**Kick-off: folding crop-spraying quadcopter, 16 litres**

Fruit and rice growers and their spraying contractors are asking our dealers for a battery-powered four-rotor sprayer that one crew can carry to small, wet or steep plots. We plan 2,000 a year.

**What it must do**
- Carry 16 litres (16 kg) of spray and hover fully loaded for 10 minutes on one battery, drawing no more than 4.5 kW.
- Spray at least 2.4 L/min in total, without clogging, and without dripping after shut-off.
- Hold centimetre position and heading, follow terrain, sense obstacles ahead and behind, and show the pilot a lit forward view.

**Handling**
- With battery and empty tank: 24 kg at most.
- Folded by hand, without tools, into 1,000 x 1,000 mm of pickup bed, and no more than 700 mm high.
- Battery changed in gloves, without tools, and impossible to fit the wrong way round. Packs must suit the 51.8 V chargers that dealers already stock.
- A dealer must be able to replace a damaged arm with ordinary hand tools.

**Where it works**
- In full sun at up to 40 °C, in dust and pesticide mist, and hosed down daily. Battery and electronics are to be protected to IP67 (IEC 60529).
- It stands ready to fly on a 10° slope, full or empty.
- Rough landings: allow three times the loaded weight, coming down on one side first.

**Who makes it**
We assemble, wire and flight-test in house and have a small machine shop and printers for prototypes. Our regular suppliers cover plastics and rubber moulding, castings, forgings, sheet metal, extrusions, tube work, turned and milled parts, composites, springs, seals, circuit boards, coating and harnesses.

## Design

## What 16 litres asks of the rotors

I budget 20.1 kg with battery, so take-off mass is 36.1 kg and weight 354 N: 88.5 N a rotor. With 864 mm propellers the discs cover 2.35 m², and ideal hover power is 354 × √(354 / (2 × 1.225 × 2.35)) ≈ 2.8 kW. The 4.5 kW limit therefore asks for 62% overall efficiency.

Hover speed is an estimated 3,000 rpm and top speed 4,300. Thrust then peaks at (4,300/3,000)² = 2.05 times hover, or 182 N. That sizes arms and frame; landing sizes the legs.

## Where arms, tank and battery go

The hinge sits 440 mm above ground and 589 mm from the rotor axis.

| Choice | Option | Result |
|---|---|---|
| Fold | Down beside the legs | 589 > 440: the motor meets the ground |
| | Up | 440 + 589 = 1,029 mm, over the 700 limit |
| | **Round the body, level** | about 890 x 840 mm |
| Direction | Mirrored left and right | two hands of corner casting and arm root |
| | **All the same way round** | one of each |
| Battery | Upright on top of the tank | 565 + 205 = 770 mm, too high |
| | **Behind the tank** | about 612 mm, over the filler tether |

The liquid's centre is about 44 mm ahead of the middle and the 6.3 kg battery 129 mm behind. Full, they nearly cancel (16 × 44 against 6.3 × 129). Empty, the centre of mass moves about 40 mm back, which the rear rotors carry.

The tank's belly, 315 mm wide, drops between side beams 318 mm apart; its wider shoulders rest on them. It holds about 17 litres to the filler's lip. Round beads snap under the beams and four chocks stop it sliding.

## The joint that every flight hangs on

A pin and latch alone would put 88.5 × 0.589 = 52 N m into the hinge bushes, and their wear would tilt the rotor. Instead the arm's collar butts on a barrel on the corner, and a hand-turned sleeve, M48 x 3, draws the faces together. Five turns free it.

At full thrust the joint sees 182 × 0.558 = 102 N m. The sleeve's thinnest ring, 52.6 over 48.4 mm, then carries 25 MPa. The weak side is preload: 5 N m by hand gives only about 0.7 kN, so the lower edge of the butt can part slightly in hover while the sleeve acts as a tie. Play and thread wear need an endurance test. A sleeve that worked loose would let its arm fold in flight, so it needs a hand-worked catch against turning back. The catch must hold at whatever angle the sleeve comes tight, new or worn; its form and place are still to be worked out.

The carbon arm tube, 40 x 37 mm, sees 182 × 0.473 / 1,683 mm³ = 51 MPa where the root's spigot ends.

## Frame and legs

Each arm's moment divides between two beams at 45°: 182 × 0.626 × 0.707 = 81 N m. Box section 31.75 x 38.1 x 1.5 carries this at about 43 MPa, at its two 6 mm nut holes; trebled at their edges, that is 129 at full thrust and 63 in hover, against 240 yield and about 97 in fatigue.

Each skid is one bent tube, 25.4 x 1.5. Three times the weight on one skid is 531 N a leg; 67 mm from the socket's axis that makes 36 N m, or 56 MPa against 240 yield. A tilted landing also pushes the feet sideways; that bending is still to be worked out for tubes, tees and corner sockets. The skids stand 454 mm apart and lie flat for 326 mm.

## Motors and folding blades

Hover takes 1,125 W a motor. Even if all of it reached the shaft, torque would be 1,125 / 314 = 3.6 N m, against 4 rated. At 88% motor efficiency, full speed needs 3.2 × 2.05 = 6.5 N m, against 7 peak. Current there is about 64 A, within the 80 A controller and 90 A plug. Four such currents make 256 A, allowed by the battery's 300 A peak for seconds only.

Two 6001 bearings share one bore in the motor base, whose upper lip takes the thrust.

A blade pulls 0.126 × 0.20 × 450² ≈ 5.1 kN at top speed. A bronze bush 14 x 10 spreads that to 36 MPa, and the root's net section carries 29 on average. The eye's edge sees an estimated 110, since stress crowds more round a hole in a laminate, against an estimated strength of at least 400. Blades of PBT-GF30 would flutter at an estimated 4,650 rpm when hot. That is too close to top speed for a blade that could break up near people, so the blades are carbon-fibre laminate, which costs more. With half its plies at 45° it is at least three times as stiff in shear, which lifts flutter on hot days to about 4,650 × √3 = 8,050 rpm. Larger propellers will need these sums again.

## From can to spray tip

Liquid passes a filler screen, the tank, an outlet filter, two diaphragm pumps and a flow meter. Both strainers have 0.3 mm mesh ahead of 0.9 mm tips. Four flat-fan tips give 4 × 0.68 = 2.7 L/min at 2.2 bar and empty the tank in six minutes. Diaphragm valves stop drips. A duckbill in the vent cap admits air and holds liquid back.

## Battery, wiring and water

Fourteen cells give 51.8 V and 829 Wh. Rails 31 and 36 mm wide admit the pack one way round only. A sprung hook catches 3 mm under a steel keeper; pressing its key frees the pack. The plug floats 1.2 mm each way and stops 1.5 mm short of the socket, which keeps the pack's weight off the contacts.

Power leads for the front arms run inside the side beams. Each arm's leads pass the hinge through a grommet and unplug in the motor pod. Hoses run under the arms. Covers and battery close on foam gaskets and breathe through membranes. Speed controllers are potted and their pods drain, but the plugs inside are not sealed yet.

Radars, the lit camera, controllers, pumps and two satellite antennas 320 mm apart, for heading, are bought.

## How the pieces are made

| Pieces | Material | Process and what it asks |
|---|---|---|
| Beams | 6061-T6 | sawn box section, jig-drilled |
| Corners, arm roots, pods | A380 | die-cast: draft, then machined fits |
| Lock sleeves | 6061-T6 | fluted extrusion, turned |
| Skids, crossbars | 6061-T6 | bent soft, then aged |
| Motor bases, bells | 6061-T6 | turned |
| Hub plates | 6061-T6 | stamped flat |
| Blades | carbon-fibre laminate | pressed in a mould, half the plies at 45°, eyes reamed |
| Guides, chocks, tees, nozzle rods | PA6-GF30 | moulded: cored walls |
| Covers, trays | ASA, for sun | moulded |
| Battery case, lid | PC-ABS V0 | moulded |
| Tank | HDPE | blown, mouths cut open |
| Caps, strainers | PP | moulded; cap threads cut |
| Pump bracket | 5052-H32 | laser-cut, bent |
| Cover and battery gaskets | closed-cell foam | die-cut |

## Assembly and service

Frame and legs come first, then the finished arms and their propellers, trays and boards, pumps and sensors, covers, tank and battery. To change an arm, open the pod and unplug its leads, free the hose, unscrew the sleeve and screw the hinge pin down out of its nut. The tank lifts out once two self-closing couplings and the level sensor are unplugged.

Each arm reaches its clip only after the next one has swung aside. Fold on level ground: with the tank empty and the front arms swung back, the craft may tip backward on a slope of only a few degrees. So swing the front right arm past halfway, then clip in the rear right, rear left, front left and last the front right one; unfold in reverse. That way one motor comes forward before another goes back.

## Against the brief

| Target | Verdict |
|---|---|
| 16 L | Met: about 17 L |
| 10 min, 4.5 kW | Missed on paper: the extra weight makes it 4.5 × 1.07 = 4.8 kW, and 829 / 4,800 × 60 = 10.4 min, but only by emptying the battery, so there is hardly any reserve, and at 40 °C thinner air takes 4% more power, which leaves 9.9 min. It needs larger propellers, slower motors with more torque, since these already use 6.5 of their 7 N m, and 14 larger cells, all sized together within the 2.3 kg left under the weight limit, then a hover test |
| 2.4 L/min, no clogging or drips | 2.7 L/min by tip rating; to be tested |
| Position, terrain, obstacles, view | Equipment fitted; to be flown |
| 24 kg | Open until the larger cells, propellers and motors are weighed; the model's pieces add up to about 21.7 kg, 8% over my budget, which raises hover loads by 5% and hover power by 7% |
| Folded 1,000 x 1,000 x 700 mm | Met, folding on level ground: about 890 x 840 x 612 |
| Battery change, 51.8 V | No tools, one way round: met by one key and unlike rails. Gloves: missed, as only 26 mm is free under the handle's bar and handbooks ask for about 50, so it must stand taller. Chargers: 14 cells match 51.8 V, but I need your dealers' plug type to fit the pack to it |
| Arm change | Met with hand tools |
| IP67 | To be tested on covers and battery; the plugs in the draining pods are not sealed, nor is the gap between the battery's plug and socket, which misses the target. The pod plugs must be an IP67 kind, which may need a wider cable way through the arm root, and the battery's contacts need a seal round them |
| 40 °C, sun, pesticide mist, washing | To be tested; spray solvents can crack ASA and PC-ABS, so both need a soak in the growers' products, which I ask you to name, and the PC-ABS lid needs paint or a UV-stable grade; the carbon-fibre blades' hot flutter speed is an estimated 87% above top speed, where PBT-GF30 would leave 8%, and the first set needs a spin test |
| 10° slope, ready to fly | Met: 15° backward when empty, 27° sideways, with the centre of mass taken at 450 mm |
| Three times weight on one side | Not shown yet: leg tubes 56 MPa under upright load; sideways load to be worked out, then whole craft to be drop-tested |

The model that follows does not yet contain the changes I ask for to propellers, motors, battery, sleeves and pod plugs. All of them hold up its release: the sleeves' catch protects people, and without the others it misses your flight time, power limit, gloved battery change, or protection from water and sun.

design.py (build123d, millimetres) builds the pieces and their assembly, and ends with product, the parts list, where each made piece names the folder of its shop programs. Its other words: bodies: what moves as one, the first standing still; joins: how the copies of a body hold; joints: a tree, each at 0 in the pose drawn; stops: copies that meet at the end of a range; springs: their two ends; cables: drawn only; order: each copy with the way it comes from, and how far; show: about six seconds of the product at work; comes_out: pulls right out; slings: cloth or cord fast to two bodies; carries: the load of its use; yearly: how many are made in a year; spec: the ratings, loads, sizes and flows of such a product; drives: what moves each axis; tools: tool points with their payload; balances: it walks, flies, swims or balances. Part 1 of 4:

FILE: design.py
"""Folding four-rotor crop sprayer, 16 litres. x to the right, y forward, z up."""

import functools
import math

from build123d import *


# Frame
CORNER_X, CORNER_Y = 175, 205  # where the beams' centre lines cross
FRAME_Z = 440  # height of beams and arms
BEAM_W, BEAM_H, BEAM_WALL, BEAM_R = 31.75, 38.1, 1.5, 2  # 1 1/4 x 1 1/2 inch box section
BEAM_START = 28  # from a corner to the beam's end
BEAM_TOP, BEAM_BOTTOM = FRAME_Z + BEAM_H / 2, FRAME_Z - BEAM_H / 2
BAY_X = CORNER_X - BEAM_W / 2  # inner face of a side beam
FRAME_BOLTS, FRAME_BOLT_OUT = (43, 74), 7  # along a beam from the corner; outward of its middle
SPIGOT_END, SPIGOT_W, SPIGOT_H = 80, 28.2, 34.8
RIVET_HOLE, RIVET_HEAD = 6, 0.5  # M4 rivet nut
CROSS_NUT_X, KEEPER_X, SIDE_NUT_Y = 72, 45, -102  # rivet nuts under the trays' feet
LIMITER_D, LIMITER_HOLE, LIMITER_L = 5.6, 5.53, 3  # steel sleeves where M4 screws clamp the trays, battery guides and tank stops

# Folding joint: x along the arm from the corner, y to its folding side
FORK_H, BARREL_D, BARREL_BORE = 40, 41, 31
EAR_END, EAR_Y = 48, 31
PIN_X, PIN_Y, PIN_D = 37, 18, 8
SLOT_H, SLOT_START = 27, 22
HINGE_BUSH_D, HINGE_BUSH_L, HINGE_FLANGE_T, NUT_WASHER_T = 10, 10, 1, 1.6  # flanged bushes in the tongue's eye; washers under the nuts of shoulder screws
TONGUE_H, TONGUE_T, EYE_D = 24.8, 7.5, 17
SPLIT_X = 68  # butt faces of barrel and arm root
LOCK_D, LOCK_PITCH, LOCK_TURNS = 48, 3, 5  # M48 x 3
SLEEVE_X, SLEEVE_L, SLEEVE_D, SLEEVE_BORE, SLEEVE_NOSE_D, SLEEVE_TAPER = 54, 53, 55, 44, 50, 16
SLEEVE_THREAD, SLEEVE_RELIEF, SLEEVE_MOUTH = 14, 6, 40.6
FLUTES, FLUTE_R, FLUTE_DEPTH = 12, 5, 1.2
COLLAR_D, COLLAR_T, WAIST_D = 43.6, 5, 37
SEAL_X, SEAL_BORE, SEAL_CORD, SEAL_GROOVE_D, SEAL_GROOVE_W = 92, 40, 2, 40.7, 2.65  # O-ring 40 x 2
TUBE_X, TUBE_D, TUBE_BORE, TUBE_GRIP = 98, 40, 37, 55
ROOT_SPIGOT_D = 36.8  # leaves a bond line of 0.1
ARM_RIVETS, ARM_RIVET_HOLE = (130, 144), 4.1  # from below; they clock the tube and back its bond
LOOM_Y, LOOM_HOLE = -3, 20  # cable way through the arm root
ARM_L = 626  # corner to rotor axis
CLIP_AT, CLIP_OUT, CLIP_W, CLIP_FOOT_W, CLIP_FOOT_T, CLIP_SCREWS = 49, 105, 18, 40, 4, 30
CLIP_TIP, CLIP_JAW, CLIP_MOUTH = 119, 10, 33  # reach from the beam's middle; jaws and mouth that hold the arm with about 45 N

# Motor pod: origin where the rotor axis meets the arm's
POD_D, POD_H, POD_WALL, POD_GAP = 78, 24, 2.2, 0.5
NECK_L, NECK_D = 100, 45
LUG_D, LUG_H = 8, 7
POD_LUGS = [(x, side * y) for x, y in ((-88, 25.5), (-70, 25.5), (30, 30)) for side in (1, -1)]
NOZZLE_X, ROD_SCREW_Y, ROD_L, ROD_FLANGE_T = 17, 23, 130, 5
PHASE_X, PHASE_HOLE = -24.5, 10  # way of the phase leads
ESC_X, ESC_SIZE, ESC_PLUG_L, ESC_POLE_Y, ESC_PLUG_Z = 0, (52, 36, 16), 7, 8, -10
PHASE_PLUG_X, PHASE_PLUG_Y = -2, 13.5

# Motor: z from its foot
BASE_D, BASE_T, BASE_H, STATOR_SEAT, BASE_PCD = 63, 6.5, 32, 34, 50
BEARING_BORE, BEARING_D, BEARING_W, BEARING_Z = 12, 28, 8, (4, 22)  # 6001 2RS
JOURNAL_D, HOUSING_D = BEARING_BORE - 0.02, BEARING_D - 0.02  # f5 and N7: the shaft slides in by hand, and retaining compound sets the inner rings under the wave washer's preload
STATOR_D, STATOR_Z, STATOR_H, SLOTS, POLES = 83, 10, 20, 36, 40
BELL_D, YOKE_BORE, YOKE_TOP, BELL_TOP = 93, 89, 37.2, 39
BOSS_D, BOSS_TOP, HUB_PCD, HUB_THREAD = 33, 51, 25, 11
SHAFT_END, SHAFT_PRESS, SHAFT_HEAD_D, SHAFT_HEAD_H = 1, 12.04, 14, 3
CIRCLIP_GROOVE_D, CIRCLIP_GROOVE_W = 11.5, 1.1  # DIN 471 12 x 1

# Propeller, 34 x 12 inch
PROP_R, PROP_PITCH, PROP_ANGLE = 432, 305, 27
PIVOT_R, PIVOT_D, PIVOT_L = 37, 8, 20
HUB_T, HUB_R, HUB_END_R, HUB_SPACER_BORE = 3.42, 18, 11, 19.05
BLADE_ROOT_T, BLADE_ROOT_R, BLADE_BOSS_D, BLADE_BOSS_T = 5, 20, 22, 10.6
PIVOT_WASHER_D, PIVOT_WASHER_T = 22, 1.5
BLADE_BUSH_D, BLADE_BUSH_L, BLADE_EYE = 14, 10, 13.97  # the bush spreads the centrifugal pull, 5.1 kN at top speed
HUB_H = BLADE_BOSS_T + 2 * (PIVOT_WASHER_T + HUB_T)  # more than the pivot's shoulder, so that its nut sets the blade's friction
# Radius, width and thickness; the full sections are stiff enough in torsion to keep flutter above top speed
BLADE_ROWS = [(66, 42, 5.6), (88, 47, 5.6), (115, 53, 5.6), (150, 56, 5.6), (195, 55, 5.6), (245, 50, 5.6), (295, 44, 5.3), (345, 37, 4.3), (385, 30, 3.2), (413, 23, 2.4), (PROP_R, 14, 2)]

# Landing gear
LEG_D, LEG_WALL, LEG_BEND = 25.4, 1.5, 76
SKID_X, SKID_Y, KNEE_Z = 227, 250, 345
SOCKET_D, SOCKET_BORE, SOCKET_END, LEG_BOLT_Z = 33.6, 25.6, -56, -40  # under a corner
BAR_D, BAR_WALL, BAR_Z, BAR_END, BAR_KNEE, BAR_BEND = 19.05, 1.2, 250, 14, 58, 60
SADDLE_SEAT = BAR_D / 2 + 2.5
TEE_WALL, TEE_L, TEE_BRANCH, TEE_BOLT_X, TEE_SEAT = 3, 44, 44, 32, 16.5
RADAR_SCREWS, TERRAIN_X = 40, -92
STAY_X, AERIAL_X = -TERRAIN_X - RADAR_SCREWS / 2, -TERRAIN_X + RADAR_SCREWS / 2  # on the front crossbar

# Covers and trays: right halves of their outlines, as x, y and corner radius
DECK_Z, TRAY_T, COVER_WALL = 472, 2, 2.2
FLOOR_Z = DECK_Z + TRAY_T
PILOT, PILOT_DRAFT = 2.35, 0.55  # cored for 2.9 mm tapping screws
GASKET_T, GASKET_W, GASKET_GAP, LIP_H, BONDED_T = 3, 4, 2, 12, 1  # foam, squeezed by a third; bonded seals under the screws
RIM_Z = FLOOR_Z + GASKET_GAP
FRONT_HALF = [(116, 154, 20), (186, 129, 8), (192, 151, 20), (176, 237, 20), (121, 283, 14), (0, 297, 900)]
HOOD_TOP, HOOD_CREASE, HOOD_FALL, HOOD_SIDE_FALL = 535, 118, 0.2, 0.42
REAR_FRONT, BAY_HALF, BAY_BACK = -81, 125, -188
REAR_HALF = [(198, REAR_FRONT, 8), (198, -247, 12), (147, -268, 60), (0, -289, 900)]
REAR_TOP, REAR_CREASE, REAR_SIDE_FALL = 525, 154, 0.36
SHELF_Z, SHELF_BACK, WELL_Z, WELL_HALF, WELL_BACK = 508, -251, 498, 69, -244
ANTENNA_X, ANTENNA_Y, ANTENNA_Z, ANTENNA_D, ANTENNA_H = 160, -190, 536, 36, 70
FRONT_TOWERS = [(44, 165, 510), (140, 160, 510), (92, 266, 498), (136, 248, 493), (0, 278, 493)]  # cover screws: x, y, top
REAR_TOWERS = [(145, -104, 511), (139, -166, 511), (126, -256, 511), (0, -266, 511)]
GROMMET_X, GROMMET_HOLE = -19, 20  # over each corner, along its arm
SENSOR_GROMMET, RADAR_GROMMET = (98, 236), (98, -254)  # leads to pumps, sensors and aerials
FRONT_BREATHER, REAR_BREATHER, BREATHER_HOLE, BREATHER_D = (-126, 180), (-146, -135), 8, 13  # membrane vents

# Electronics
FOOT_Z, FOOT_T, STANDOFF_L = BEAM_TOP + RIVET_HEAD, LIMITER_L, 18
BOARD_Z = FOOT_Z + FOOT_T + BONDED_T + STANDOFF_L
POWER_Y, POWER_SIZE, POWER_HOLES, POWER_T = -224, (164, 58), (2 * KEEPER_X, 38), 2.4
SIGNAL_Y, SIGNAL_SIZE, SIGNAL_HOLES, SIGNAL_T = 246, (150, 50), (140, 40), 1.6
PLATE_Y, PLATE_SIZE, PLATE_HOLES, PLATE_T = 191, (220, 54), (208, 42), 1.52
MODULE_X, PAD_T = 72, 2
SOCKET_Y, SOCKET_SIZE = -202, (64, 12, 22)
POWER_D, TRUNK_D, SIGNAL_D, COAX_D, SUCTION_D = 4.5, 4, 3.2, 2.5, 10
LOOM_R, LEAD_R = 5.6, 4  # circles on which the cables pass their grommets

# Tank
TANK_Y, TANK_WALL, TANK_TOP = 44, 2.5, 565
TANK_HALF = [(158, -54), (200, -33), (200, 112), (116, 145)]
FACET_X, FACET_BACK, FACET_FRONT, FACET_SLOPES = 110, 3, 92, (30, 42, 33)  # top facet; side, rear and front slopes
BELLY_HALF = [(115, -94), (157.5, -52), (157.5, 52), (115, 94)]  # about the tank's middle
SUMP_Z, SUMP_HALF, SUMP_SLOPES = 228, 50, (24, 35)
BEAD_R, BEAD_L, BEAD_CATCH = 10, 70, 2  # snaps under the side beams
STOP_Y, STOP_H, STOP_PLAY = 73.5, 24, 0.5  # chocks against the belly's four bevels
TANK_NOTCH_R = 3.5  # in the front wall, in line with the vent
FILLER_X, FILLER_Z, FILLER_BOSS_D = 166, 542, 134
FILLER_D, FILLER_PITCH, FILLER_H, FILLER_MOUTH = 109, 6, 30, 77
CAP_D, CAP_TOP, CAP_SKIRT, CAP_WALL, CAP_HUB_D, SPOKE_W = 115, 14, 25, 2.5, 28, 15
SCREEN_T, SCREEN_RIM, SEAL_T, RIDGE_H = 1.5, 3, 2, 0.5  # strainers lie inside the gaskets, which a ridge on each cap presses on the neck
SCREEN_DEPTH, FILTER_DEPTH, SLOT_W, SLOT_PITCH, MESH_T = 45, 20, 5, 7, 0.4
TETHER_W, TETHER_T, TETHER_OUT, TETHER_BEND = 16, 1.5, 68, 10
VENT_X, VENT_Y, VENT_D, VENT_H, VENT_MOUTH, VENT_FLATS = -58, 67, 46, 22, 20, 61
VALVE_HOLE, VALVE_BORE, VALVE_L = 7, 4.6, 14  # duckbill that points into the tank
OUTLET_D, OUTLET_H, OUTLET_MOUTH, OUTLET_CAP_T, ELBOW_X, NECK_PITCH = 86, 24, 57, 4, 23, 5
PORT_L, PORT_BOSS_D, PORT_SEAL_D, PORT_SEAL_T, PORT_GAP = 20, 18, 15, 1.5, 1.2  # M10 x 1 ports
THREAD_H, THREAD_PLAY, THREAD_START, THREAD_TURNS = 2, 0.4, -6, 2  # 30 degree trapezoidal threads of necks and caps
THREAD_FLANK, THREAD_LAND, GROOVE_LAND, CAP_THREAD = 15, 1.6, 2, (-17, -5)  # lands of a neck's bead and a cap's groove; ends of the cap's thread
RELIEF_STEP, SEAT_CATCH = 1.6, 1  # the gasket's seat behind the relief: its depth, and how much wider it is than the thread's core

# Battery: origin in the middle of the case's rim
BATTERY_Y, BATTERY_Z = -129, 515
BATTERY_W, BATTERY_L, BATTERY_SCREWS = 238, 88, (226, 77)
CASE_W, CASE_L, CASE_H, CASE_WALL, CASE_FLANGE = 216, 85, 205, 2.5, 3
NOSE_HALF = [(37, -96, 6), (67, -74, 10), (67, -44, 12)]
LID_LEDGE, LID_H = 6, 26
HANDLE_L, HANDLE_W, HANDLE_H, HANDLE_FOOT, HANDLE_WALL = 204, 22, 38, 28, 3.5
PANEL_Y, PANEL_SIZE = -34, (86, 28)
CELL_SIZE = (200, 72, 195)  # 14 pouch cells
GUIDE_X, GUIDE_T, GUIDE_L, GUIDE_FLOOR = 108.5, 14, 130, LIMITER_L
GUIDE_W = {1: 31, -1: 36}  # right and left rails differ, so that the pack goes in one way round only
GUIDE_TAPER, GUIDE_PLAY, GUIDE_TIP, GUIDE_POINT, GUIDE_BEVEL = 0.55, 0.3, 12, 22, 5
GUIDE_SCREW_Y, GUIDE_SCREW_Z = -121, 9
PLUG_FLOAT, PLUG_GAP, PLUG_TOP = 1.2, 1.5, 13  # the plug floats on its gasket and stays short of the socket's face
LATCH_Y, LATCH_Z, LATCH_PIN_D, LATCH_PIN_L, LATCH_W, LATCH_SWING = -91.8, 20.5, 3, 40, 30, 9  # the latch's pivot
KEY_W, KEY_FRONT, KEY_Z, KEY_T = 48, -72, 26, 3
HOOK_TIP, HOOK_CATCH, HOOK_PLAY, HOOK_T = -91, 3, 0.8, 3.8  # the hook bears behind the pivot, so that load holds it shut
SPRING_Y, SPRING_D, SPRING_WIRE, SPRING_FREE = -80, 6, 0.6, 11
KEEPER_Z, KEEPER_T = BOARD_Z + POWER_T + STANDOFF_L + BONDED_T + LIMITER_L, 3.04  # on steel standoffs from the rear beam

# Pump bracket and what it carries
BRACKET_T, BRACKET_R, BRACKET_BACK, BRACKET_FRONT = 2.66, 3, 170, 240
BRACKET_NECK, BRACKET_W, BRACKET_SHOULDER, BRACKET_BOTTOM, BRACKET_TAB = 170, 250, 384, 306, 366
STAY_W, STAY_SLOPE, STAY_FOOT = 20, 35, 15  # two stays tie its lower edge to the front crossbar
PUMP_X, PUMP_Z, PUMP_SIZE, PUMP_SCREWS, PUMP_PAD_T = 86, 345, (123, 76, 52), (60, 60), 3
METER_Z, METER_SCREWS, CAMERA_Z, CAMERA_SCREWS = 380, 28, 386, 70


# ---------------------------------------------------------------- sketches and features

UP = (Align.CENTER, Align.CENTER, Align.MIN)
CUT = Mode.SUBTRACT
SIDES, CENTRE = (1, -1), [(0, 0)]
SHUT_OFF = 5  # lean of the faces on which mould halves meet


def tan(degrees):
    return math.tan(math.radians(degrees))


def polar(radius, degrees):
    return radius * math.cos(math.radians(degrees)), radius * math.sin(math.radians(degrees))


def bolt_circle(diameter):
    return [polar(diameter / 2, 45 + 90 * k) for k in range(4)]


def grid(size, x=0, y=0):
    return [(x + i * size[0] / 2, y + j * size[1] / 2) for i, j in ((1, -1), (1, 1), (-1, 1), (-1, -1))]


def oblong(width, length, radius, x=0, y=0):
    return [(*corner, radius) for corner in grid((width, length), x, y)]


def both_sides(half):
    """An anticlockwise outline from its right half."""
    return [*half, *[(-x, *rest) for x, *rest in reversed(half) if x]]


def corners_of(points):
    """Each corner with the directions in and out of it, and its radius."""
    spots = [Vector(p[0], p[1]) for p in points]
    for k, point in enumerate(points):
        yield spots[k], (spots[k] - spots[k - 1]).normalized(), (spots[(k + 1) % len(spots)] - spots[k]).normalized(), sum(point[2:])


def inset(points, distance):
    """An anticlockwise outline moved inward."""
    moved = []
    for spot, before, after, radius in corners_of(points):
        spot += Vector(0, 0, 1).cross(before + after) * distance / (1 + before.dot(after))
        moved.append((spot.X, spot.Y, radius and max(radius - distance * math.copysign(1, before.cross(after).Z), 0.3)))
    return moved


def outline(points, plane=Plane.XY):
    """A sketch through corners (x, y) or (x, y, radius)."""
    ends = []
    with BuildLine() as line:
        for spot, before, after, radius in corners_of(points):
            reach = radius * tan(before.get_angle(after) / 2)
            ends.append((spot - before * reach, spot + after * reach))
            if radius:
                TangentArc(*ends[-1], tangent=before)
        for (_, start), (end, _) in zip(ends, ends[1:] + ends[:1]):
            Line(start, end)
    return plane * Face(line.wire())


def drafted(points, start, end, angle=1, mode=Mode.ADD, plane=Plane.XY):
    """An outline extruded from one height to another, narrowing by the draft angle."""
    narrow = inset(points, abs(end - start) * tan(angle))
    return loft([outline(points, plane.offset(start)), outline(narrow, plane.offset(end))], ruled=True, mode=mode)


def turned(points, plane=Plane.XY, mode=Mode.ADD):
    """A profile of (radius, height) revolved about the plane's normal."""
    section = outline(points, Plane(plane.origin, plane.x_dir, -plane.y_dir))
    return revolve(section, Axis(plane.origin, plane.z_dir), mode=mode)


def bosses(spots, diameter, start, end, angle=0, mode=Mode.ADD, plane=Plane.XY):
    """Round bosses from one height to another, narrowing by the draft angle."""
    height, radius = abs(end - start), diameter / 2
    feet = [Plane(plane.from_local_coords((x, y, start)), plane.x_dir, plane.z_dir * (end - start)) for x, y in spots]
    add([Solid.make_cone(radius, radius - height * tan(angle), height, foot) if angle else Solid.make_cylinder(radius, height, foot) for foot in feet], mode=mode)


def holes(spots, diameter, start, end, angle=0, plane=Plane.XY):
    bosses(spots, diameter, start, end, angle, CUT, plane)


def block(xs, ys, zs, mode=Mode.ADD):
    with Locations((sum(xs) / 2, sum(ys) / 2, sum(zs) / 2)):
        Box(*(abs(b - a) for a, b in (xs, ys, zs)), mode=mode)


def facet(point, normal, depth):
    """Cuts away what lies outside a plane that is sunk by depth."""
    split(bisect_by=Plane(point, z_dir=normal).offset(-depth), keep=Keep.BOTTOM)


def top_rim(solid):
    """The edges between the faces that look up and the walls."""
    edges = [edge for face in solid.faces() if face.normal_at().Z > 0.5 for edge in face.edges()]
    return [edge for edge in edges if edges.count(edge) == 1]


def ring(bore, outside, height):
    with BuildPart() as part:
        Cylinder(outside / 2, height, align=UP)
        Hole(bore / 2)
    return part.part


# ---------------------------------------------------------------- frame

ALONG_ARM = Plane.YZ  # its normal is the arm's axis
CLIP_HOLES = [CLIP_AT + side * CLIP_SCREWS / 2 for side in SIDES]
GUIDE_NUTS = [(GUIDE_SCREW_Y, side * GUIDE_SCREW_Z) for side in SIDES]
STOP_NUTS = [(TANK_Y + side * STOP_Y, z) for side in SIDES for _, z in GUIDE_NUTS]
FRAME_HOLE, CLEAR_M3, CLEAR_M4 = 5.3, 3.4, 4.5


def beam_holes(span, side=0):
    """Start, direction, diameter and depth of each hole. The beam lies along x, its outer face toward -y; side: 1 right, -1 left."""
    top, face, wall, down = BEAM_H / 2, BEAM_W / 2, 3 * BEAM_WALL, (0, 0, -1)
    drilled = [((end * (span - s), -FRAME_BOLT_OUT, top), down, FRAME_HOLE, BEAM_H + 3) for end in SIDES for s in FRAME_BOLTS]
    drilled += [((span - s, -face, 0), (0, 1, 0), CLEAR_M4, wall) for s in CLIP_HOLES]
    if not side:
        return drilled + [((end * x, 0, top), down, RIVET_HOLE, depth) for end in SIDES for x, depth in ((CROSS_NUT_X, BEAM_H + 3), (KEEPER_X, wall))]
    return drilled + [((side * SIDE_NUT_Y, 0, top), down, RIVET_HOLE, wall)] + [((side * y, face, z), (0, -1, 0), RIVET_HOLE, wall) for y, z in GUIDE_NUTS + STOP_NUTS]


def drill_holes(drilled):
    add([Solid.make_cylinder(diameter / 2, depth, Plane(start, z_dir=way)) for start, way, diameter, depth in drilled], mode=CUT)


def beam(span, side=0):
    with BuildPart() as tube:
        with BuildSketch(Plane.YZ):
            RectangleRounded(BEAM_W, BEAM_H, BEAM_R)
            RectangleRounded(BEAM_W - 2 * BEAM_WALL, BEAM_H - 2 * BEAM_WALL, BEAM_R - BEAM_WALL, mode=CUT)
        extrude(amount=span - BEAM_START, both=True)
        drill_holes(beam_holes(span, side))
    return tube.part


def make_cross_beam():
    return beam(CORNER_X)


def make_right_beam():
    return beam(CORNER_Y, 1)


def make_left_beam():
    return beam(CORNER_Y, -1)


def beam_spot(side, along, out, *more):
    """A point of a corner, measured along and outward of one of its beams; side 1 is the folding side."""
    return ((out - along) / math.sqrt(2), side * (along + out) / math.sqrt(2), *more)


FORK_BOLTS = [beam_spot(side, s, FRAME_BOLT_OUT) for side in SIDES for s in FRAME_BOLTS]
SLOT_R, SLOT_FLOOR, LEG_SEAT, TROUGH_FLOOR = 7, 4, -FORK_H / 2 - 1, 3 - SPIGOT_H / 2
LOCK_CHAMFER = 1.8


def fork_core():
    """What the die's slide leaves hollow: the cable way and the rough slot"""
    with BuildPart() as core:
        mouth = BARREL_BORE / 2 + 3.5
        turned([(0, 1.5), (BARREL_BORE / 2 - 1.4, 1.5), (BARREL_BORE / 2, EAR_END + 1), (mouth - 0.5, SLEEVE_X), (mouth + 1, SPLIT_X + 60), (0, SPLIT_X + 60)], ALONG_ARM)
        rough = SLOT_H / 2 - 0.75
        extrude(outline([(SLOT_START + 0.4, -rough, SLOT_R), (SPLIT_X + 60, -rough - 1), (SPLIT_X + 60, rough + 1), (SLOT_START + 0.4, rough, SLOT_R)], Plane.XZ.offset(-SLOT_FLOOR)), EAR_Y, (0, 1, 0))
    return core.part


def fork_trough():
    """Leads the cables from both beams into the barrel"""
    near, far = FRAME_BOLTS
    half = [(27, -11.6, 2), (31.5, -10, 3), (SPIGOT_END + 5, -10), (SPIGOT_END + 5, 0.8), (far - 5.5, 0.8, 5), (far - 5.5, 8.5, 1), (near + 5.5, 8.5, 1),
            (near + 5.5, 0.8, 5), (near - 5.5, 0.8, 5), (near - 5.5, 8.5, 1), (26, 8.5, 3), (22, 11.5, 3), (6, 11.5, 2)]
    with BuildPart() as trough:
        drafted([beam_spot(-1, *p) for p in half] + [beam_spot(1, *p) for p in half[::-1]], TROUGH_FLOOR, FORK_H / 2 + 1, -1.3)
        for side in SIDES:
            facet(beam_spot(side, SPIGOT_END + 0.2, 0, TROUGH_FLOOR), beam_spot(side, 1, 0, -tan(SHUT_OFF)), 0)
    return trough.part


@functools.cache
def fork_casting():
    half, shoulder = FORK_H / 2, BEAM_START - 0.3
    hub = [beam_spot(1, shoulder, -16), beam_spot(-1, shoulder, -16), beam_spot(-1, shoulder, 16), (18, -4.6), (18, 5), (EAR_END, 5), (EAR_END, EAR_Y, 9), beam_spot(1, shoulder, 16)]
    with BuildPart() as fork:
        drafted(hub, 0, half)
        for side in SIDES:  # spigots inside the beams
            drafted([beam_spot(side, *corner) for corner in oblong(SPIGOT_END - 22, SPIGOT_W, 3, x=SPIGOT_END / 2 + 11)][::-side], 0, SPIGOT_H / 2)
            facet(beam_spot(side, SPIGOT_END - 2.5, 0, SPIGOT_H / 2), beam_spot(side, tan(25), 0, 1), 0)  # lead-in
        holes(FORK_BOLTS, FRAME_HOLE - 0.3, SPIGOT_H / 2, 0, 1.5)
        mirror(about=Plane.XY)
        turned([(0, -2), (BARREL_D / 2 - 5, -2), (BARREL_D / 2, 7), (BARREL_D / 2, SLEEVE_X - 3.5), (LOCK_D / 2 + 0.5, SLEEVE_X + 0.5), (LOCK_D / 2 + 0.5, SPLIT_X + 2), (0, SPLIT_X + 2)], ALONG_ARM)
        for side in SIDES:
            facet((SPLIT_X + 0.8, 0, 0), (1, 0, side * tan(1)), 0)
        bosses(CENTRE, SOCKET_D, 0, SOCKET_END, 1)  # leg socket
        drafted(oblong(SOCKET_D + 0.7, 11, 1.5), 0, LEG_BOLT_Z - 6, 0.6)
        holes(CENTRE, SOCKET_BORE - 0.5, SOCKET_END, LEG_SEAT - 0.4, 1)
        holes(CENTRE, SOCKET_BORE + 2.4, SOCKET_END, SOCKET_END + 3, 30)  # lead-in
        holes(CENTRE, 19, LEG_SEAT - 1, TROUGH_FLOOR - 2.5, 3)
        holes(CENTRE, 5, LEG_SEAT, TROUGH_FLOOR + 1, 3)  # drain
        add(fork_trough(), mode=CUT)
        for side in SIDES:  # cored where the ears join the barrel
            drafted([(11 - 2 * side, 12.5, 1), (SLOT_START + 5, 10.5, 1.5), (SLOT_START + 5, 16, 1.5), (5 - 2 * side, 16, 0.6)], side * (half + 0.5), side * 14.5, 2, CUT)
        drafted([(5, 18.5, 2), (SLOT_START - 3.5, 18.5, 2), (SLOT_START - 3.5, EAR_Y - 3.5, 2), (-4, EAR_Y - 3.5, 2)], -half, half - 4, 1.3, CUT)
        add(fork_core(), mode=CUT)
    return fork.part


CLIP_TAPS = [(beam_spot(-1, s, SPIGOT_W / 2, 0), beam_spot(-1, 0, -1, 0), 4, 9) for s in CLIP_HOLES]
FORK_HOLES = [((x, y, SPIGOT_H / 2), (0, 0, -1), FRAME_HOLE, SPIGOT_H + 3) for x, y in FORK_BOLTS] + [((-SOCKET_D / 2 - 0.5, 0, LEG_BOLT_Z), (1, 0, 0), CLEAR_M4, SOCKET_D + 4)]
PIN_BORE, PIN_MOUTH, EYE_BORE = PIN_D + 0.03, PIN_D + 1.2, HINGE_BUSH_D


def make_corner_fork():
    with BuildPart() as fork:
        add(fork_casting())
        turned([(LOCK_D / 2, SLEEVE_X - 2), (LOCK_D, SLEEVE_X - 2), (LOCK_D, SPLIT_X + 3), (0, SPLIT_X + 3), (0, SPLIT_X), (LOCK_D / 2 - LOCK_CHAMFER, SPLIT_X), (LOCK_D / 2, SPLIT_X - LOCK_CHAMFER)], ALONG_ARM, CUT)
        extrude(outline(oblong(SPLIT_X, SLOT_H, SLOT_R, x=SLOT_START + SPLIT_X / 2), Plane.XZ.offset(-SLOT_FLOOR)), EAR_Y, (0, 1, 0), mode=CUT)
        holes(CENTRE, SOCKET_BORE, SOCKET_END, LEG_SEAT)
        holes([(PIN_X, PIN_Y)], PIN_BORE, -FORK_H, FORK_H)
        holes([(PIN_X, PIN_Y)], PIN_MOUTH, -FORK_H / 2, 1 - FORK_H / 2, 45)
        drill_holes(FORK_HOLES + CLIP_TAPS)
    return fork.part


ROOT_END = TUBE_X + TUBE_GRIP
ROOT_HOLES = [((x, 0, -TUBE_D / 2), (0, 0, 1), ARM_RIVET_HOLE, 8) for x in ARM_RIVETS]
ROOT_STOCK = 0.3  # on the faces of the casting that are cut
ISLAND_Y, ISLAND_Z = PIN_Y - EYE_D / 2 - 1, TONGUE_H / 2 + 0.7  # the butt face stays as cast round the tongue


def root_core():
    """The bore and the cable hole"""
    with BuildPart() as core:
        bosses(CENTRE, ROOT_SPIGOT_D - 6, SPLIT_X + 4, ROOT_END + 40, -0.55, plane=ALONG_ARM)
        bosses([(LOOM_Y, 0)], LOOM_HOLE, SPLIT_X - 2, SPLIT_X + 5, -3, plane=ALONG_ARM)
    return core.part


def root_body(stock):
    """The arm root before machining; stock stands on the faces that are turned."""
    collar, waist, spigot = COLLAR_D / 2, WAIST_D / 2, ROOT_SPIGOT_D / 2
    with BuildPart() as barrel:
        turned([(0, SPLIT_X - 1), (collar, SPLIT_X - 1), (collar, SPLIT_X + COLLAR_T), (waist, SPLIT_X + COLLAR_T + 3, 2), (waist, SEAL_X - 6, 2), (collar + stock, SEAL_X - 3 + stock), (collar + stock, TUBE_X + stock),
                (spigot + stock, TUBE_X + 4 * stock, 2 * stock), (spigot + stock, ROOT_END + 1), (0, ROOT_END + 1)], ALONG_ARM)
        for side in SIDES:
            facet((SPLIT_X - 2 * ROOT_STOCK, 0, 0), (-1, 0, side * tan(1)), 0)
            facet((ROOT_END + 2 * ROOT_STOCK, 0, 0), (1, 0, side * tan(1)), 0)
    with BuildPart() as root:
        bosses([(PIN_X, PIN_Y)], EYE_D, 0, TONGUE_H / 2, 1.5)
        drafted([(PIN_X, PIN_Y - TONGUE_T), (SPLIT_X + 2, PIN_Y - TONGUE_T), (SPLIT_X + 2, PIN_Y), (PIN_X, PIN_Y)], 0, TONGUE_H / 2, 1.5)
        holes([(PIN_X, PIN_Y)], EYE_BORE - 0.6, TONGUE_H / 2, 0, 2)
        holes([(PIN_X, PIN_Y)], EYE_BORE + 1, TONGUE_H / 2, TONGUE_H / 2 - 1.2, 45)
        mirror(about=Plane.XY)
        add(barrel.part)
        add(root_core(), mode=CUT)
    return root.part


def make_arm_root():
    spigot = ROOT_SPIGOT_D / 2
    with BuildPart() as root:
        add(root_body(0))
        turned(grid((6, SEAL_GROOVE_W), SEAL_GROOVE_D / 2 + 3, SEAL_X + SEAL_GROOVE_W / 2), ALONG_ARM, CUT)
        turned([(0, ROOT_END), (spigot - 1, ROOT_END), (spigot + 1, ROOT_END - 2), (spigot + 1, ROOT_END + 1), (0, ROOT_END + 1)], ALONG_ARM, CUT)
        butt = [(-COLLAR_D, COLLAR_D), (COLLAR_D, COLLAR_D), (COLLAR_D, ISLAND_Z), (ISLAND_Y, ISLAND_Z)]
        extrude(outline(butt + [(y, -z) for y, z in butt[::-1]], ALONG_ARM.offset(SPLIT_X)), 1, (-1, 0, 0), mode=CUT)
        holes([(PIN_X, PIN_Y)], EYE_BORE, -FORK_H, FORK_H)
        drill_holes(ROOT_HOLES)
    return root.part


def sleeve_section():
    with BuildSketch() as section:
        Circle(SLEEVE_D / 2)
        with PolarLocations(SLEEVE_D / 2 - FLUTE_DEPTH + FLUTE_R, FLUTES, 180 / FLUTES):
            Circle(FLUTE_R, mode=CUT)
    return section.sketch


SLEEVE_SHOULDER, SLEEVE_RELIEF_D, LOCK_CORE = TUBE_X - SLEEVE_X, LOCK_D + 0.4, LOCK_D - LOCK_PITCH


def make_lock_sleeve():
    thread, relief, bore, mouth, outside = LOCK_D / 2, SLEEVE_RELIEF_D / 2, SLEEVE_BORE / 2, SLEEVE_MOUTH / 2, SLEEVE_D / 2 + 0.5
    run_out = SLEEVE_THREAD + SLEEVE_RELIEF
    with BuildPart() as sleeve:
        extrude(sleeve_section(), SLEEVE_L)
        turned([(thread, 0), (outside - 2, 0), (outside, 2), (outside, SLEEVE_L - SLEEVE_TAPER), (SLEEVE_NOSE_D / 2, SLEEVE_L), (mouth, SLEEVE_L), (mouth, SLEEVE_SHOULDER),
                (bore, SLEEVE_SHOULDER), (bore, run_out + SEAL_CORD), (LOCK_CORE / 2, run_out), (relief, run_out), (relief, SLEEVE_THREAD), (thread, SLEEVE_THREAD)], mode=Mode.INTERSECT)
    return sleeve.part


def make_arm_clip():
    """x outward from the beam's face, y up. The waisted bore takes the folded arm at its slant."""
    centre, half, jaw = CLIP_OUT - BEAM_W / 2, CLIP_W / 2, TUBE_D / 2 + CLIP_JAW
    with BuildPart() as clip:
        bosses([(centre, 0)], 2 * jaw, 0, half, 1)
        facet((CLIP_TIP - BEAM_W / 2, 0, 0), (1, 0, tan(1)), 0)
        drafted([(1, -17), (centre - 16, -12), (centre - 16, 12), (1, 17)], 0, half)
        for start, end in ((CLIP_FOOT_T, 33), (36, centre - jaw + 1)):  # pockets each side of the web
            drafted([(start, start / 14 - 13.5, 2), (end, end / 14 - 13.5, 2), (end, 13.5 - end / 14, 2), (start, 13.5 - start / 14, 2)], half, 1.5, 1, CUT)
        holes([(centre, 0)], TUBE_D, 0, half, -10)
        lip = [(centre, -CLIP_MOUTH / 2), (centre + 12.2, -CLIP_MOUTH / 2), (centre + 30, -CLIP_MOUTH / 2 - 15)]
        drafted(lip + [(x, -y) for x, y in lip[::-1]], 0, half, -1, CUT)
        loft([outline(grid((CLIP_FOOT_T, 36), CLIP_FOOT_T / 2)), outline(grid((CLIP_FOOT_T - 0.2, 35), CLIP_FOOT_T / 2 - 0.1), Plane.XY.offset(CLIP_FOOT_W / 2))])
        for side in SIDES:  # gussets
            loft([outline(grid((20, 2.2), 12, side * 14.5), Plane.XY.offset(half)), outline(grid((1, 1.8), 2.5, side * 14.5), Plane.XY.offset(CLIP_FOOT_W / 2 - 1))])
        mirror(about=Plane.XY)
        holes([(0, side * CLIP_SCREWS / 2) for side in SIDES], CLEAR_M4, 0, CLIP_FOOT_T, 1, ALONG_ARM)
    return clip.part


GUIDE_TOP = BATTERY_Z - CASE_FLANGE


def guide_lead_in():
    """The wedge that is taken off the inner edge of a rail's point"""
    with BuildPart() as wedge:
        extrude(outline([(GUIDE_X, GUIDE_TOP - GUIDE_POINT), (GUIDE_X + 3 * GUIDE_BEVEL, GUIDE_TOP + 2 * GUIDE_POINT), (GUIDE_X, GUIDE_TOP + 2 * GUIDE_POINT)], Plane.XZ), 60, both=True)
    return wedge.part


def battery_guide(side):
    """A pointed rail, tapered like the case's ribs, on its stand-off."""
    half, taper = GUIDE_W[side] / 2, tan(GUIDE_TAPER)
    rail = both_sides([(half + GUIDE_L * taper, GUIDE_TOP - GUIDE_L, 4), (half + GUIDE_POINT * taper, GUIDE_TOP - GUIDE_POINT, 10), (GUIDE_TIP / 2, GUIDE_TOP, 3)])
    post = oblong(GUIDE_W[1], BEAM_H - 2, 4, y=FRAME_Z)
    back, foot = GUIDE_X + GUIDE_T, BAY_X - RIVET_HEAD
    with BuildPart() as guide:
        drafted(rail, GUIDE_X, back, 0.6, plane=Plane.YZ)
        drafted(post, back, foot, 0.8, plane=Plane.YZ)
        drafted(inset(rail, 2.5), GUIDE_X, back - 2.5, 0.6, CUT, Plane.YZ)
        drafted(inset(post, 2.5), back - 2.5, foot - GUIDE_FLOOR, 0.8, CUT, Plane.YZ)
        add(guide_lead_in(), mode=CUT)
        holes([(side * (y - BATTERY_Y), FRAME_Z + z) for y, z in GUIDE_NUTS], LIMITER_HOLE, foot - 4, foot, plane=Plane.YZ)
    return guide.part


def make_battery_guide():
    return battery_guide(1)


def make_wide_battery_guide():
    return battery_guide(-1)


STOP_HOLES, STOP_BACK = [(0, z) for _, z in GUIDE_NUTS], -7.5


def make_tank_stop():
    """A ribbed chock: z off the side beam, x toward the tank's middle"""
    ramp, width = BAY_X - RIVET_HEAD + STOP_Y - sum(BELLY_HALF[2]), BEAM_H - 3
    with BuildPart() as stop:
        drafted(oblong(ramp - 3 - STOP_BACK, width, 2, (ramp - 3 + STOP_BACK) / 2), 0, STOP_H)
        for _, y in STOP_HOLES:
            drafted(oblong(2 * STOP_H, 12.6, 1.5, STOP_BACK + 2.5 + STOP_H, 0.93 * y), STOP_H, LIMITER_L, 1, CUT)
        facet((0, 0, ramp), (1, 0, 1), STOP_PLAY)
        holes(STOP_HOLES, LIMITER_HOLE, 0, LIMITER_L)
    return stop.part


# ---------------------------------------------------------------- landing gear

LEG_FRONT = [Vector(CORNER_X, CORNER_Y, FRAME_Z + LEG_SEAT), Vector(CORNER_X, CORNER_Y, KNEE_Z), Vector(SKID_X, SKID_Y, LEG_D / 2)]
LEG_PATH = LEG_FRONT + [Vector(p.X, -p.Y, p.Z) for p in LEG_FRONT[::-1]]


def tee_plane(right, front):
    """On a leg at the crossbar's height: x toward the other leg, z along the bolts."""
    knee, foot = (Vector(right * p.X, front * p.Y, p.Z) for p in LEG_FRONT[1:])
    down, inward = (foot - knee).normalized(), Vector(-right, 0, 0)
    across = inward - down * inward.dot(down)
    return Plane(knee + down * (BAR_Z - knee.Z) / down.Z, across, down.cross(across) * right * front)


TEES = [tee_plane(right, front) for front in SIDES for right in SIDES]
BAR_PATH = [tee.from_local_coords((x, 0, 0)) for tee, x in ((TEES[0], BAR_END), (TEES[0], BAR_KNEE), (TEES[1], BAR_KNEE), (TEES[1], BAR_END))]
BAR_MIDDLE = Pos(0, BAR_PATH[1].Y, BAR_PATH[1].Z)
RADAR_SEATS = [BAR_MIDDLE * Rot(-90, 0, 0), BAR_MIDDLE * Pos(-TERRAIN_X, 0, 0) * Rot(180, 0, 0)]  # z is the way that a radar looks


def cross_hole(plane, x, tube):
    return plane.from_local_coords((x, 0, tube / 2 + 1)), -plane.z_dir, CLEAR_M4, tube + 5


LEG_HOLES = [cross_hole(tee, 0, LEG_D) for tee in TEES[::2]] + [cross_hole(Plane((CORNER_X, end * CORNER_Y, FRAME_Z + LEG_BOLT_Z), z_dir=(1, end, 0)), 0, LEG_D) for end in SIDES]
LEG_HOLES += [((SKID_X, end * SKID_Y / 2, -1), (0, 0, 1), CLEAR_M4, 6) for end in SIDES]  # drains
BAR_HOLES = [cross_hole(tee, TEE_BOLT_X, BAR_D) for tee in TEES[:2]] + [cross_hole(Plane(seat), side * RADAR_SCREWS / 2, BAR_D) for seat in RADAR_SEATS for side in SIDES]
BAR_HOLES += [cross_hole(Plane(BAR_MIDDLE * Rot(180, 0, 0)), -x, BAR_D) for x in (STAY_X, AERIAL_X)]


def bent_tube(path, radius, diameter, wall, drilled):
    with BuildPart() as tube:
        with BuildLine():
            start = path[0]
            for a, b, c in zip(path, path[1:], path[2:]):
                before, after = (b - a).normalized(), (c - b).normalized()
                reach = radius * tan(before.get_angle(after) / 2)
                Line(start, b - before * reach)
                start = b + after * reach
                TangentArc(b - before * reach, start, tangent=before)
            Line(start, path[-1])
        with BuildSketch(Plane(path[0], z_dir=path[1] - path[0])):
            Circle(diameter / 2)
            Circle(diameter / 2 - wall, mode=CUT)
        sweep()
        drill_holes(drilled)
    return tube.part


def make_landing_skid():
    return bent_tube(LEG_PATH, LEG_BEND, LEG_D, LEG_WALL, LEG_HOLES)


def make_crossbar():
    return bent_tube(BAR_PATH, BAR_BEND, BAR_D, BAR_WALL, BAR_HOLES)


TEE_BOLTS, TEE_GAP = [(0, 0), (TEE_BOLT_X, 0)], 0.5


def tee_seats():
    """Seats of leg and crossbar; their ends lean where the mould shuts on them."""
    with BuildPart() as seats:
        bosses(CENTRE, LEG_D, -TEE_L, TEE_L, plane=Plane.XZ)
        bosses(CENTRE, BAR_D, 0, TEE_BRANCH + 4, plane=Plane.YZ)
        for x, y in ((1, 0), (0, 1), (0, -1)):
            facet((x * (TEE_BRANCH + 2), y * (TEE_L / 2 + 2), 0), (x, y, tan(SHUT_OFF)), 0)
    return seats.part


def make_tee_half():
    """Two of these clamp a crossbar to a leg"""
    with BuildPart() as tee:
        bosses(CENTRE, LEG_D + 2 * TEE_WALL, -TEE_L / 2, TEE_L / 2, plane=Plane.XZ)
        bosses(CENTRE, BAR_D + 2 * TEE_WALL, 0, TEE_BRANCH, plane=Plane.YZ)
        bosses(TEE_BOLTS, 9.5, TEE_SEAT, 8, -2)
        add(tee_seats(), mode=CUT)
        holes(TEE_BOLTS, CLEAR_M4, TEE_SEAT, 0, 0.6)
        for point, normal in (((0, 0, TEE_GAP), (0, 0, -1)), ((TEE_BRANCH, 0, 0), (1, 0, tan(1))), ((0, TEE_L / 2, 0), (0, 1, tan(1))), ((0, -TEE_L / 2, 0), (0, -1, tan(1)))):
            facet(point, normal, 0)
    return tee.part


# ---------------------------------------------------------------- motor pod, motor and propeller

POD_ROOF, TUBE_END = 3, TUBE_GRIP - NECK_L
ROD_SCREWS = [(NOZZLE_X, side * ROD_SCREW_Y) for side in SIDES]
ROD_BOSS_H, LAMP_X, LAMP_D = 8, -20.5, 9
POD_DRAINS, DRAIN_D = [polar(30.5, angle) for angle in (0, 127, -127)], 4
PEG_X, PEG_D = -62, 6  # keeps the motor upright on its tube


def pod_room():
    """The controller's room, the seat of the arm tube and the cable way between them"""
    wall, top = POD_D / 2 - POD_WALL, POD_H - POD_ROOF
    with BuildPart() as room:
        turned([(0, 0), (wall, 0), (wall - 1.1, top, 2.5), (0, top)])
        turned([(0, -NECK_L - 6), (TUBE_D / 2, -NECK_L - 6), (TUBE_D / 2, TUBE_END), (TUBE_BORE / 2 - 0.5, TUBE_END + 2), (TUBE_BORE / 2 - 0.5, -24), (0, -24)], ALONG_ARM)
        facet((-NECK_L - 3, 0, 0), (-1, 0, tan(SHUT_OFF)), 0)
    return room.part


def pod_half():
    """Half of the pod and of the clamp on the arm tube."""
    with BuildPart() as half:
        turned([(0, 0), (POD_D / 2, 0), (POD_D / 2 - 1.2, POD_H, 5), (0, POD_H)])
        bosses(CENTRE, NECK_D, -NECK_L, -25, plane=ALONG_ARM)
        bosses(POD_LUGS, LUG_D, 0, LUG_H, 2)
        drafted(oblong(50, 2 * POD_LUGS[0][1], 2, x=23 - NECK_L), 0, 4, 2)
        drafted([(-56, -22), (-22, -31), (-22, 31), (-56, 22)], 0, 3.5, 2)  # the neck flares into the pod
        for x, y in POD_LUGS[-2:]:  # webs behind the outer lugs
            drafted(oblong(6, LUG_D - 0.4, 0, x=-3), 0, LUG_H, 2, plane=Plane((x, y, 0), (x, y, 0)))
        add(pod_room(), mode=CUT)
        facet((0, 0, POD_GAP), (0, 0, -1), 0)
        facet((-NECK_L, 0, 0), (-1, 0, tan(1)), 0)
        bosses(POD_LUGS[-2:], LUG_D - 0.6, POD_GAP, 0.1, 5)  # the outer lugs close solid once the neck grips its tube
    return half.part


def make_motor_mount(tapped=True):
    pilot = BEARING_D / 2 - 0.1
    with BuildPart() as mount:
        add(pod_half())
        turned([(pilot - 2.4, POD_H), (pilot, POD_H), (pilot - 0.2, POD_H + BEARING_Z[0] - 0.2), (pilot - 2.2, POD_H + BEARING_Z[0] - 0.2)])  # centres the motor and backs its bearing
        bosses([(PEG_X, 0)], PEG_D - 0.2, TUBE_D / 2 + 0.5, TUBE_BORE / 2, 2)
        holes(bolt_circle(BASE_PCD), CLEAR_M4, POD_H, POD_H - 4, -3)
        holes([(PHASE_X, 0)], PHASE_HOLE, POD_H, POD_H - 4, -3)
        if tapped:
            holes(POD_LUGS, 3, 0, LUG_H)
    return mount.part


def make_pod_shell(tapped=True):
    """Lower half of the pod, upside down: the controller's heat sink"""
    with BuildPart() as shell:
        add(pod_half())
        bosses(ROD_SCREWS, 7, POD_H - ROD_BOSS_H, POD_H - 1, -3)
        for y, start in ((2.5, -14), (8.5, -28), (14.5, -26), (20.5, -22), (26.5, -15)):  # cooling fins
            for side in SIDES:
                drafted(oblong(3 - start, 2.2, 1, (3 + start) / 2, side * y), POD_H, POD_H + 5, 3)
        holes(POD_LUGS, CLEAR_M3, LUG_H, 0, -2)
        holes([(LAMP_X, 0)], LAMP_D + 0.4, POD_H, POD_H - 4, -3)
        holes(POD_DRAINS, DRAIN_D, POD_H, POD_H - 4, -3)
        if tapped:
            holes(ROD_SCREWS, 3, POD_H - ROD_BOSS_H, POD_H)
    return shell.part


BEARING_TOP, BASE_LIP_D, STATOR_STEP_D, EDGE = BEARING_Z[1] + BEARING_W, 24, 37, 0.4
BASE_SEAT = STATOR_SEAT - 0.06  # room for the retaining compound


def make_motor_base():
    seat, bore, rim = BASE_SEAT / 2, HOUSING_D / 2, BASE_D / 2
    with BuildPart() as base:
        turned([(bore + EDGE, 0), (rim - EDGE, 0), (rim, EDGE), (rim, BASE_T), (STATOR_STEP_D / 2, BASE_T, EDGE), (STATOR_STEP_D / 2, STATOR_Z), (seat, STATOR_Z, EDGE), (seat, BASE_H - EDGE),
                (seat - EDGE, BASE_H), (BASE_LIP_D / 2, BASE_H), (BASE_LIP_D / 2, BEARING_TOP), (bore, BEARING_TOP), (bore, EDGE)])
        holes(bolt_circle(BASE_PCD), 4, 0, BASE_T)
        holes([(PHASE_X, 0)], PHASE_HOLE, 0, BASE_T)
    return base.part


SPACER_D, SPACER_BORE, SPACER_L = BEARING_D - 0.2, 24.6, BEARING_Z[1] - BEARING_Z[0] - BEARING_W


def make_bearing_spacer():
    return ring(SPACER_BORE, SPACER_D, SPACER_L)


BELL_SPIGOT, BELL_UNDER, BELL_EDGE, BELL_LEAD_IN = YOKE_BORE + 0.07, BELL_TOP - 3.5, 0.8, 0.3
SKIRT_Z, SKIRT_BORE = STATOR_Z + STATOR_H + 0.4, STATOR_D + 1  # the magnet ring is pressed onto the bell's skirt


def make_motor_bell():
    rim, bore, boss = BELL_D / 2, BEARING_BORE / 2, BOSS_D / 2
    with BuildPart() as bell:
        turned([(bore, BELL_UNDER), (SKIRT_BORE / 2, BELL_UNDER, EDGE / 2), (SKIRT_BORE / 2, SKIRT_Z), (BELL_SPIGOT / 2 - EDGE, SKIRT_Z), (BELL_SPIGOT / 2, SKIRT_Z + EDGE),
                (BELL_SPIGOT / 2, YOKE_TOP, EDGE), (rim, YOKE_TOP), (rim, BELL_TOP - BELL_EDGE),
                (rim - BELL_EDGE, BELL_TOP), (boss, BELL_TOP, EDGE), (boss, BOSS_TOP - EDGE), (boss - EDGE, BOSS_TOP), (bore + BELL_LEAD_IN, BOSS_TOP), (bore, BOSS_TOP - BELL_LEAD_IN)])
        holes(bolt_circle(HUB_PCD), 2.5, BELL_UNDER, BOSS_TOP)
        holes(bolt_circle(HUB_PCD), 3, BOSS_TOP - HUB_THREAD, BOSS_TOP)
    return bell.part


JOURNAL_TOP = BEARING_TOP + 1


def make_motor_shaft():
    journal, press, head, groove, top = JOURNAL_D / 2, SHAFT_PRESS / 2, SHAFT_HEAD_D / 2, BEARING_Z[0] - CIRCLIP_GROOVE_W, BOSS_TOP + SHAFT_HEAD_H
    with BuildPart() as shaft:
        turned([(0, SHAFT_END), (journal - EDGE, SHAFT_END), (journal, SHAFT_END + EDGE), (journal, groove), (CIRCLIP_GROOVE_D / 2, groove), (CIRCLIP_GROOVE_D / 2, BEARING_Z[0]), (journal, BEARING_Z[0]),
                (journal, JOURNAL_TOP), (press, JOURNAL_TOP + 1), (press, BOSS_TOP), (head, BOSS_TOP), (head, top), (0, top)])
    return shaft.part


HUB_PILOT, PIVOT_HOLE, HUB_SPACER_D = SHAFT_HEAD_D + 0.15, PIVOT_D + 0.2, 31.75
PIVOTS = [(side * PIVOT_R, 0) for side in SIDES]
HUB_LEAN = math.asin((HUB_R - HUB_END_R) / PIVOT_R)
HUB_TIP = (PIVOT_R + HUB_END_R, HUB_END_R * (1 - math.sin(HUB_LEAN)) / math.cos(HUB_LEAN), HUB_END_R - 1)

HUB_PLAN = both_sides([(0, -HUB_R / math.cos(HUB_LEAN), HUB_R), (HUB_TIP[0], -HUB_TIP[1], HUB_TIP[2]), HUB_TIP, (0, HUB_R / math.cos(HUB_LEAN), HUB_R)])


def make_hub_plate():
    with BuildPart() as plate:
        extrude(outline(HUB_PLAN), HUB_T, (0, 0, 1))
        holes(CENTRE, HUB_PILOT, 0, HUB_T)
        holes(PIVOTS, PIVOT_HOLE, 0, HUB_T)
        holes(bolt_circle(HUB_PCD), CLEAR_M3, 0, HUB_T)
    return plate.part


def make_hub_spacer():
    with BuildPart() as spacer:
        add(ring(HUB_SPACER_BORE, HUB_SPACER_D, HUB_H - 2 * HUB_T))
        holes(bolt_circle(HUB_PCD), CLEAR_M3, 0, HUB_H)
    return spacer.part


BLADE_NECK = 13  # the flat root ends this far from the pivot


def blade_sections(hand):
    """Points of the upper and lower face at each station, from leading to trailing edge. hand 1 turns anticlockwise."""
    steps, land = (0, 0.03, 0.1, 0.25, 0.45, 0.65, 0.85, 1), 0.9
    half = BLADE_ROOT_T / 2
    sections = [[[Vector(BLADE_NECK, hand * width * (1 - 2 * s), z) for s in steps] for width, z in ((BLADE_ROOT_R - BLADE_ROOT_T * tan(1), half), (BLADE_ROOT_R, -half))]]
    for radius, width, thickness in BLADE_ROWS:
        slope = min(PROP_PITCH / (2 * math.pi * radius), (radius - PIVOT_R - BLADE_NECK) / 200)
        faces = [[], []]
        for s in steps:
            y, fullness = width * (0.42 - s), 1.95 * s**0.35 * (1 - s) ** 0.7
            camber = y * slope + 0.14 * width * (s * (1 - s) - 0.2)
            for face, side in zip(faces, SIDES):
                face.append(Vector(radius - PIVOT_R, hand * y, camber + side * (land + (thickness - land) * fullness) / 2))
        sections.append(faces)
    return steps, sections


def blade(hand, reamed=True):
    steps, sections = blade_sections(hand)
    wires = [Wire([Edge.make_spline(upper, parameters=steps), Edge.make_line(upper[-1], lower[-1]), Edge.make_spline(lower, parameters=steps), Edge.make_line(lower[0], upper[0])]) for upper, lower in sections]
    root = [(-BLADE_ROOT_R, -BLADE_ROOT_R, BLADE_ROOT_R - 0.5), (BLADE_NECK, -BLADE_ROOT_R), (BLADE_NECK, BLADE_ROOT_R), (-BLADE_ROOT_R, BLADE_ROOT_R, BLADE_ROOT_R - 0.5)]
    with BuildPart() as wing:
        drafted([(x + (x > 0), *rest) for x, *rest in root], -BLADE_ROOT_T / 2, BLADE_ROOT_T / 2)
        facet((BLADE_NECK, 0, 0), (1, 0, 0), 0)
        loft([Face(wire) for wire in wires])
        for side in SIDES:
            bosses(CENTRE, BLADE_BOSS_D, side * BLADE_BOSS_T / 2, side * BLADE_ROOT_T / 2, -2)
        holes(CENTRE, BLADE_EYE - 0.7, -BLADE_BOSS_T / 2, BLADE_BOSS_T / 2, -0.6)
        if reamed:
            holes(CENTRE, BLADE_EYE, -BLADE_BOSS_T / 2, BLADE_BOSS_T / 2)
    return wing.part


def make_blade_ccw():
    return blade(1)


def make_blade_cw():
    return blade(-1)


ROD_THREAD, NOZZLE_STUD = 22, 20  # M10


def make_nozzle_rod(tapped=True):
    """Stands on its flange; it hangs under the pod"""
    neck, ears = ROD_L - ROD_THREAD, [(0, y) for _, y in ROD_SCREWS]
    with BuildPart() as rod:
        drafted(oblong(24, 2 * ROD_SCREW_Y + 9, 11), 0, ROD_FLANGE_T, 2)
        turned([(0, 1), (10, 1), (8, ROD_L), (0, ROD_L)])
        turned([(0, 0), (7.6, 0), (5.8, neck - 2), (4.2, neck), (3.95, ROD_L), (0, ROD_L)], mode=CUT)
        holes(ears, CLEAR_M3, 0, ROD_FLANGE_T, -0.6)
        if tapped:
            holes(CENTRE, 10, neck - 2, ROD_L)
    return rod.part


# ---------------------------------------------------------------- sheet metal

BRACKET_TOP = BEAM_BOTTOM - RIVET_HEAD
BRACKET_FEET = [(side * CROSS_NUT_X, CORNER_Y) for side in SIDES]
PUMP_HOLES = [spot for side in SIDES for spot in grid(PUMP_SCREWS, side * PUMP_X, PUMP_Z)]
METER_HOLES = [(side * METER_SCREWS / 2, METER_Z) for side in SIDES]
CAMERA_HOLES = [(side * CAMERA_SCREWS / 2, CAMERA_Z) for side in SIDES]
BRACKET_FACE = [(BRACKET_W / 2, BRACKET_BOTTOM, 6), (BRACKET_W / 2, BRACKET_SHOULDER, 6), (BRACKET_NECK / 2, BRACKET_SHOULDER, 6)]  # x, z
BRACKET_PLAN = [(BRACKET_NECK / 2, CORNER_Y + 11, 5), (CAMERA_SCREWS / 2 + 10, BRACKET_FRONT - 12, 5)]  # x, y
BRACKET_WINDOW = 44
STAY_END = BAR_MIDDLE.position + (0, 0, SADDLE_SEAT)
STAY_KNEE = STAY_END.Z + (STAY_END.Y - STAY_FOOT - BRACKET_BACK) * tan(STAY_SLOPE)


def make_pump_bracket():
    t, r, back, front, top = BRACKET_T, BRACKET_R, BRACKET_BACK, BRACKET_FRONT, BRACKET_TOP
    wide, tab = BRACKET_W / 2 + 1, BRACKET_PLAN[1][0]
    with BuildPart() as bracket:
        extrude(outline([(back, BRACKET_BOTTOM), (back + t, BRACKET_BOTTOM), (back + t, top - t, r), (front - t, top - t, r), (front - t, BRACKET_TAB), (front, BRACKET_TAB),
                         (front, top, r + t), (back, top, r + t)], Plane.YZ), wide, both=True)
        extrude(outline(both_sides([*BRACKET_FACE, (BRACKET_NECK / 2, top + 1)]), Plane.XZ), front + 1, (0, 1, 0), mode=Mode.INTERSECT)
        extrude(outline(both_sides([(wide, back - 1), (wide, back + 10), (BRACKET_NECK / 2, back + 10), *BRACKET_PLAN, (tab, front + 1)])), top + 1, (0, 0, 1), mode=Mode.INTERSECT)
        heel, toe, foot = STAY_END.Y - STAY_FOOT, STAY_END.Y + STAY_W / 2, STAY_END.Z
        stay = [(back, BRACKET_BOTTOM), (back, STAY_KNEE, r + t), (heel, foot, r + t), (toe, foot), (toe, foot + t), (heel + t * tan(STAY_SLOPE / 2), foot + t, r),
                (back + t, STAY_KNEE + t * tan(45 - STAY_SLOPE / 2), r), (back + t, BRACKET_BOTTOM)]
        for side in SIDES:
            extrude(outline(stay, Plane.YZ.offset(side * STAY_X)), STAY_W / 2, both=True)
        holes(both_sides([(STAY_X, STAY_END.Y)]), CLEAR_M4 + 0.5, foot, foot + t)
        holes(BRACKET_FEET, CLEAR_M4, top - t, top)
        holes(PUMP_HOLES + METER_HOLES, CLEAR_M4, -back, -back - t, plane=Plane.XZ)
        holes([(side * PUMP_X, PUMP_Z) for side in SIDES], BRACKET_WINDOW, -back, -back - t, plane=Plane.XZ)
        holes(CAMERA_HOLES, CLEAR_M4, -front, t - front, plane=Plane.XZ)
    return bracket.part


PUMP_PAD = oblong(PUMP_SCREWS[0] + 14, PUMP_SCREWS[1] + 14, 6)


def make_pump_pad():
    with BuildPart() as pad:
        extrude(outline(PUMP_PAD), PUMP_PAD_T, (0, 0, 1))
        holes(grid(PUMP_SCREWS), CLEAR_M4, 0, PUMP_PAD_T)
        holes(CENTRE, BRACKET_WINDOW, 0, PUMP_PAD_T)
    return pad.part


PLATE_WINDOWS, PLATE_WINDOW_D = [(-MODULE_X, 0), (0, 0), (MODULE_X, 0)], 20
PLATE_NOTCH = [(FRONT_TOWERS[0][0] + x, y - PLATE_SIZE[1] / 2, radius) for x, y, radius in ((-8, 0, 1), (-8, 9, 5), (8, 9, 5), (8, 0, 1))]  # round a cover screw's tower
PLATE_PLAN = both_sides(PLATE_NOTCH + oblong(*PLATE_SIZE, 5)[:2])
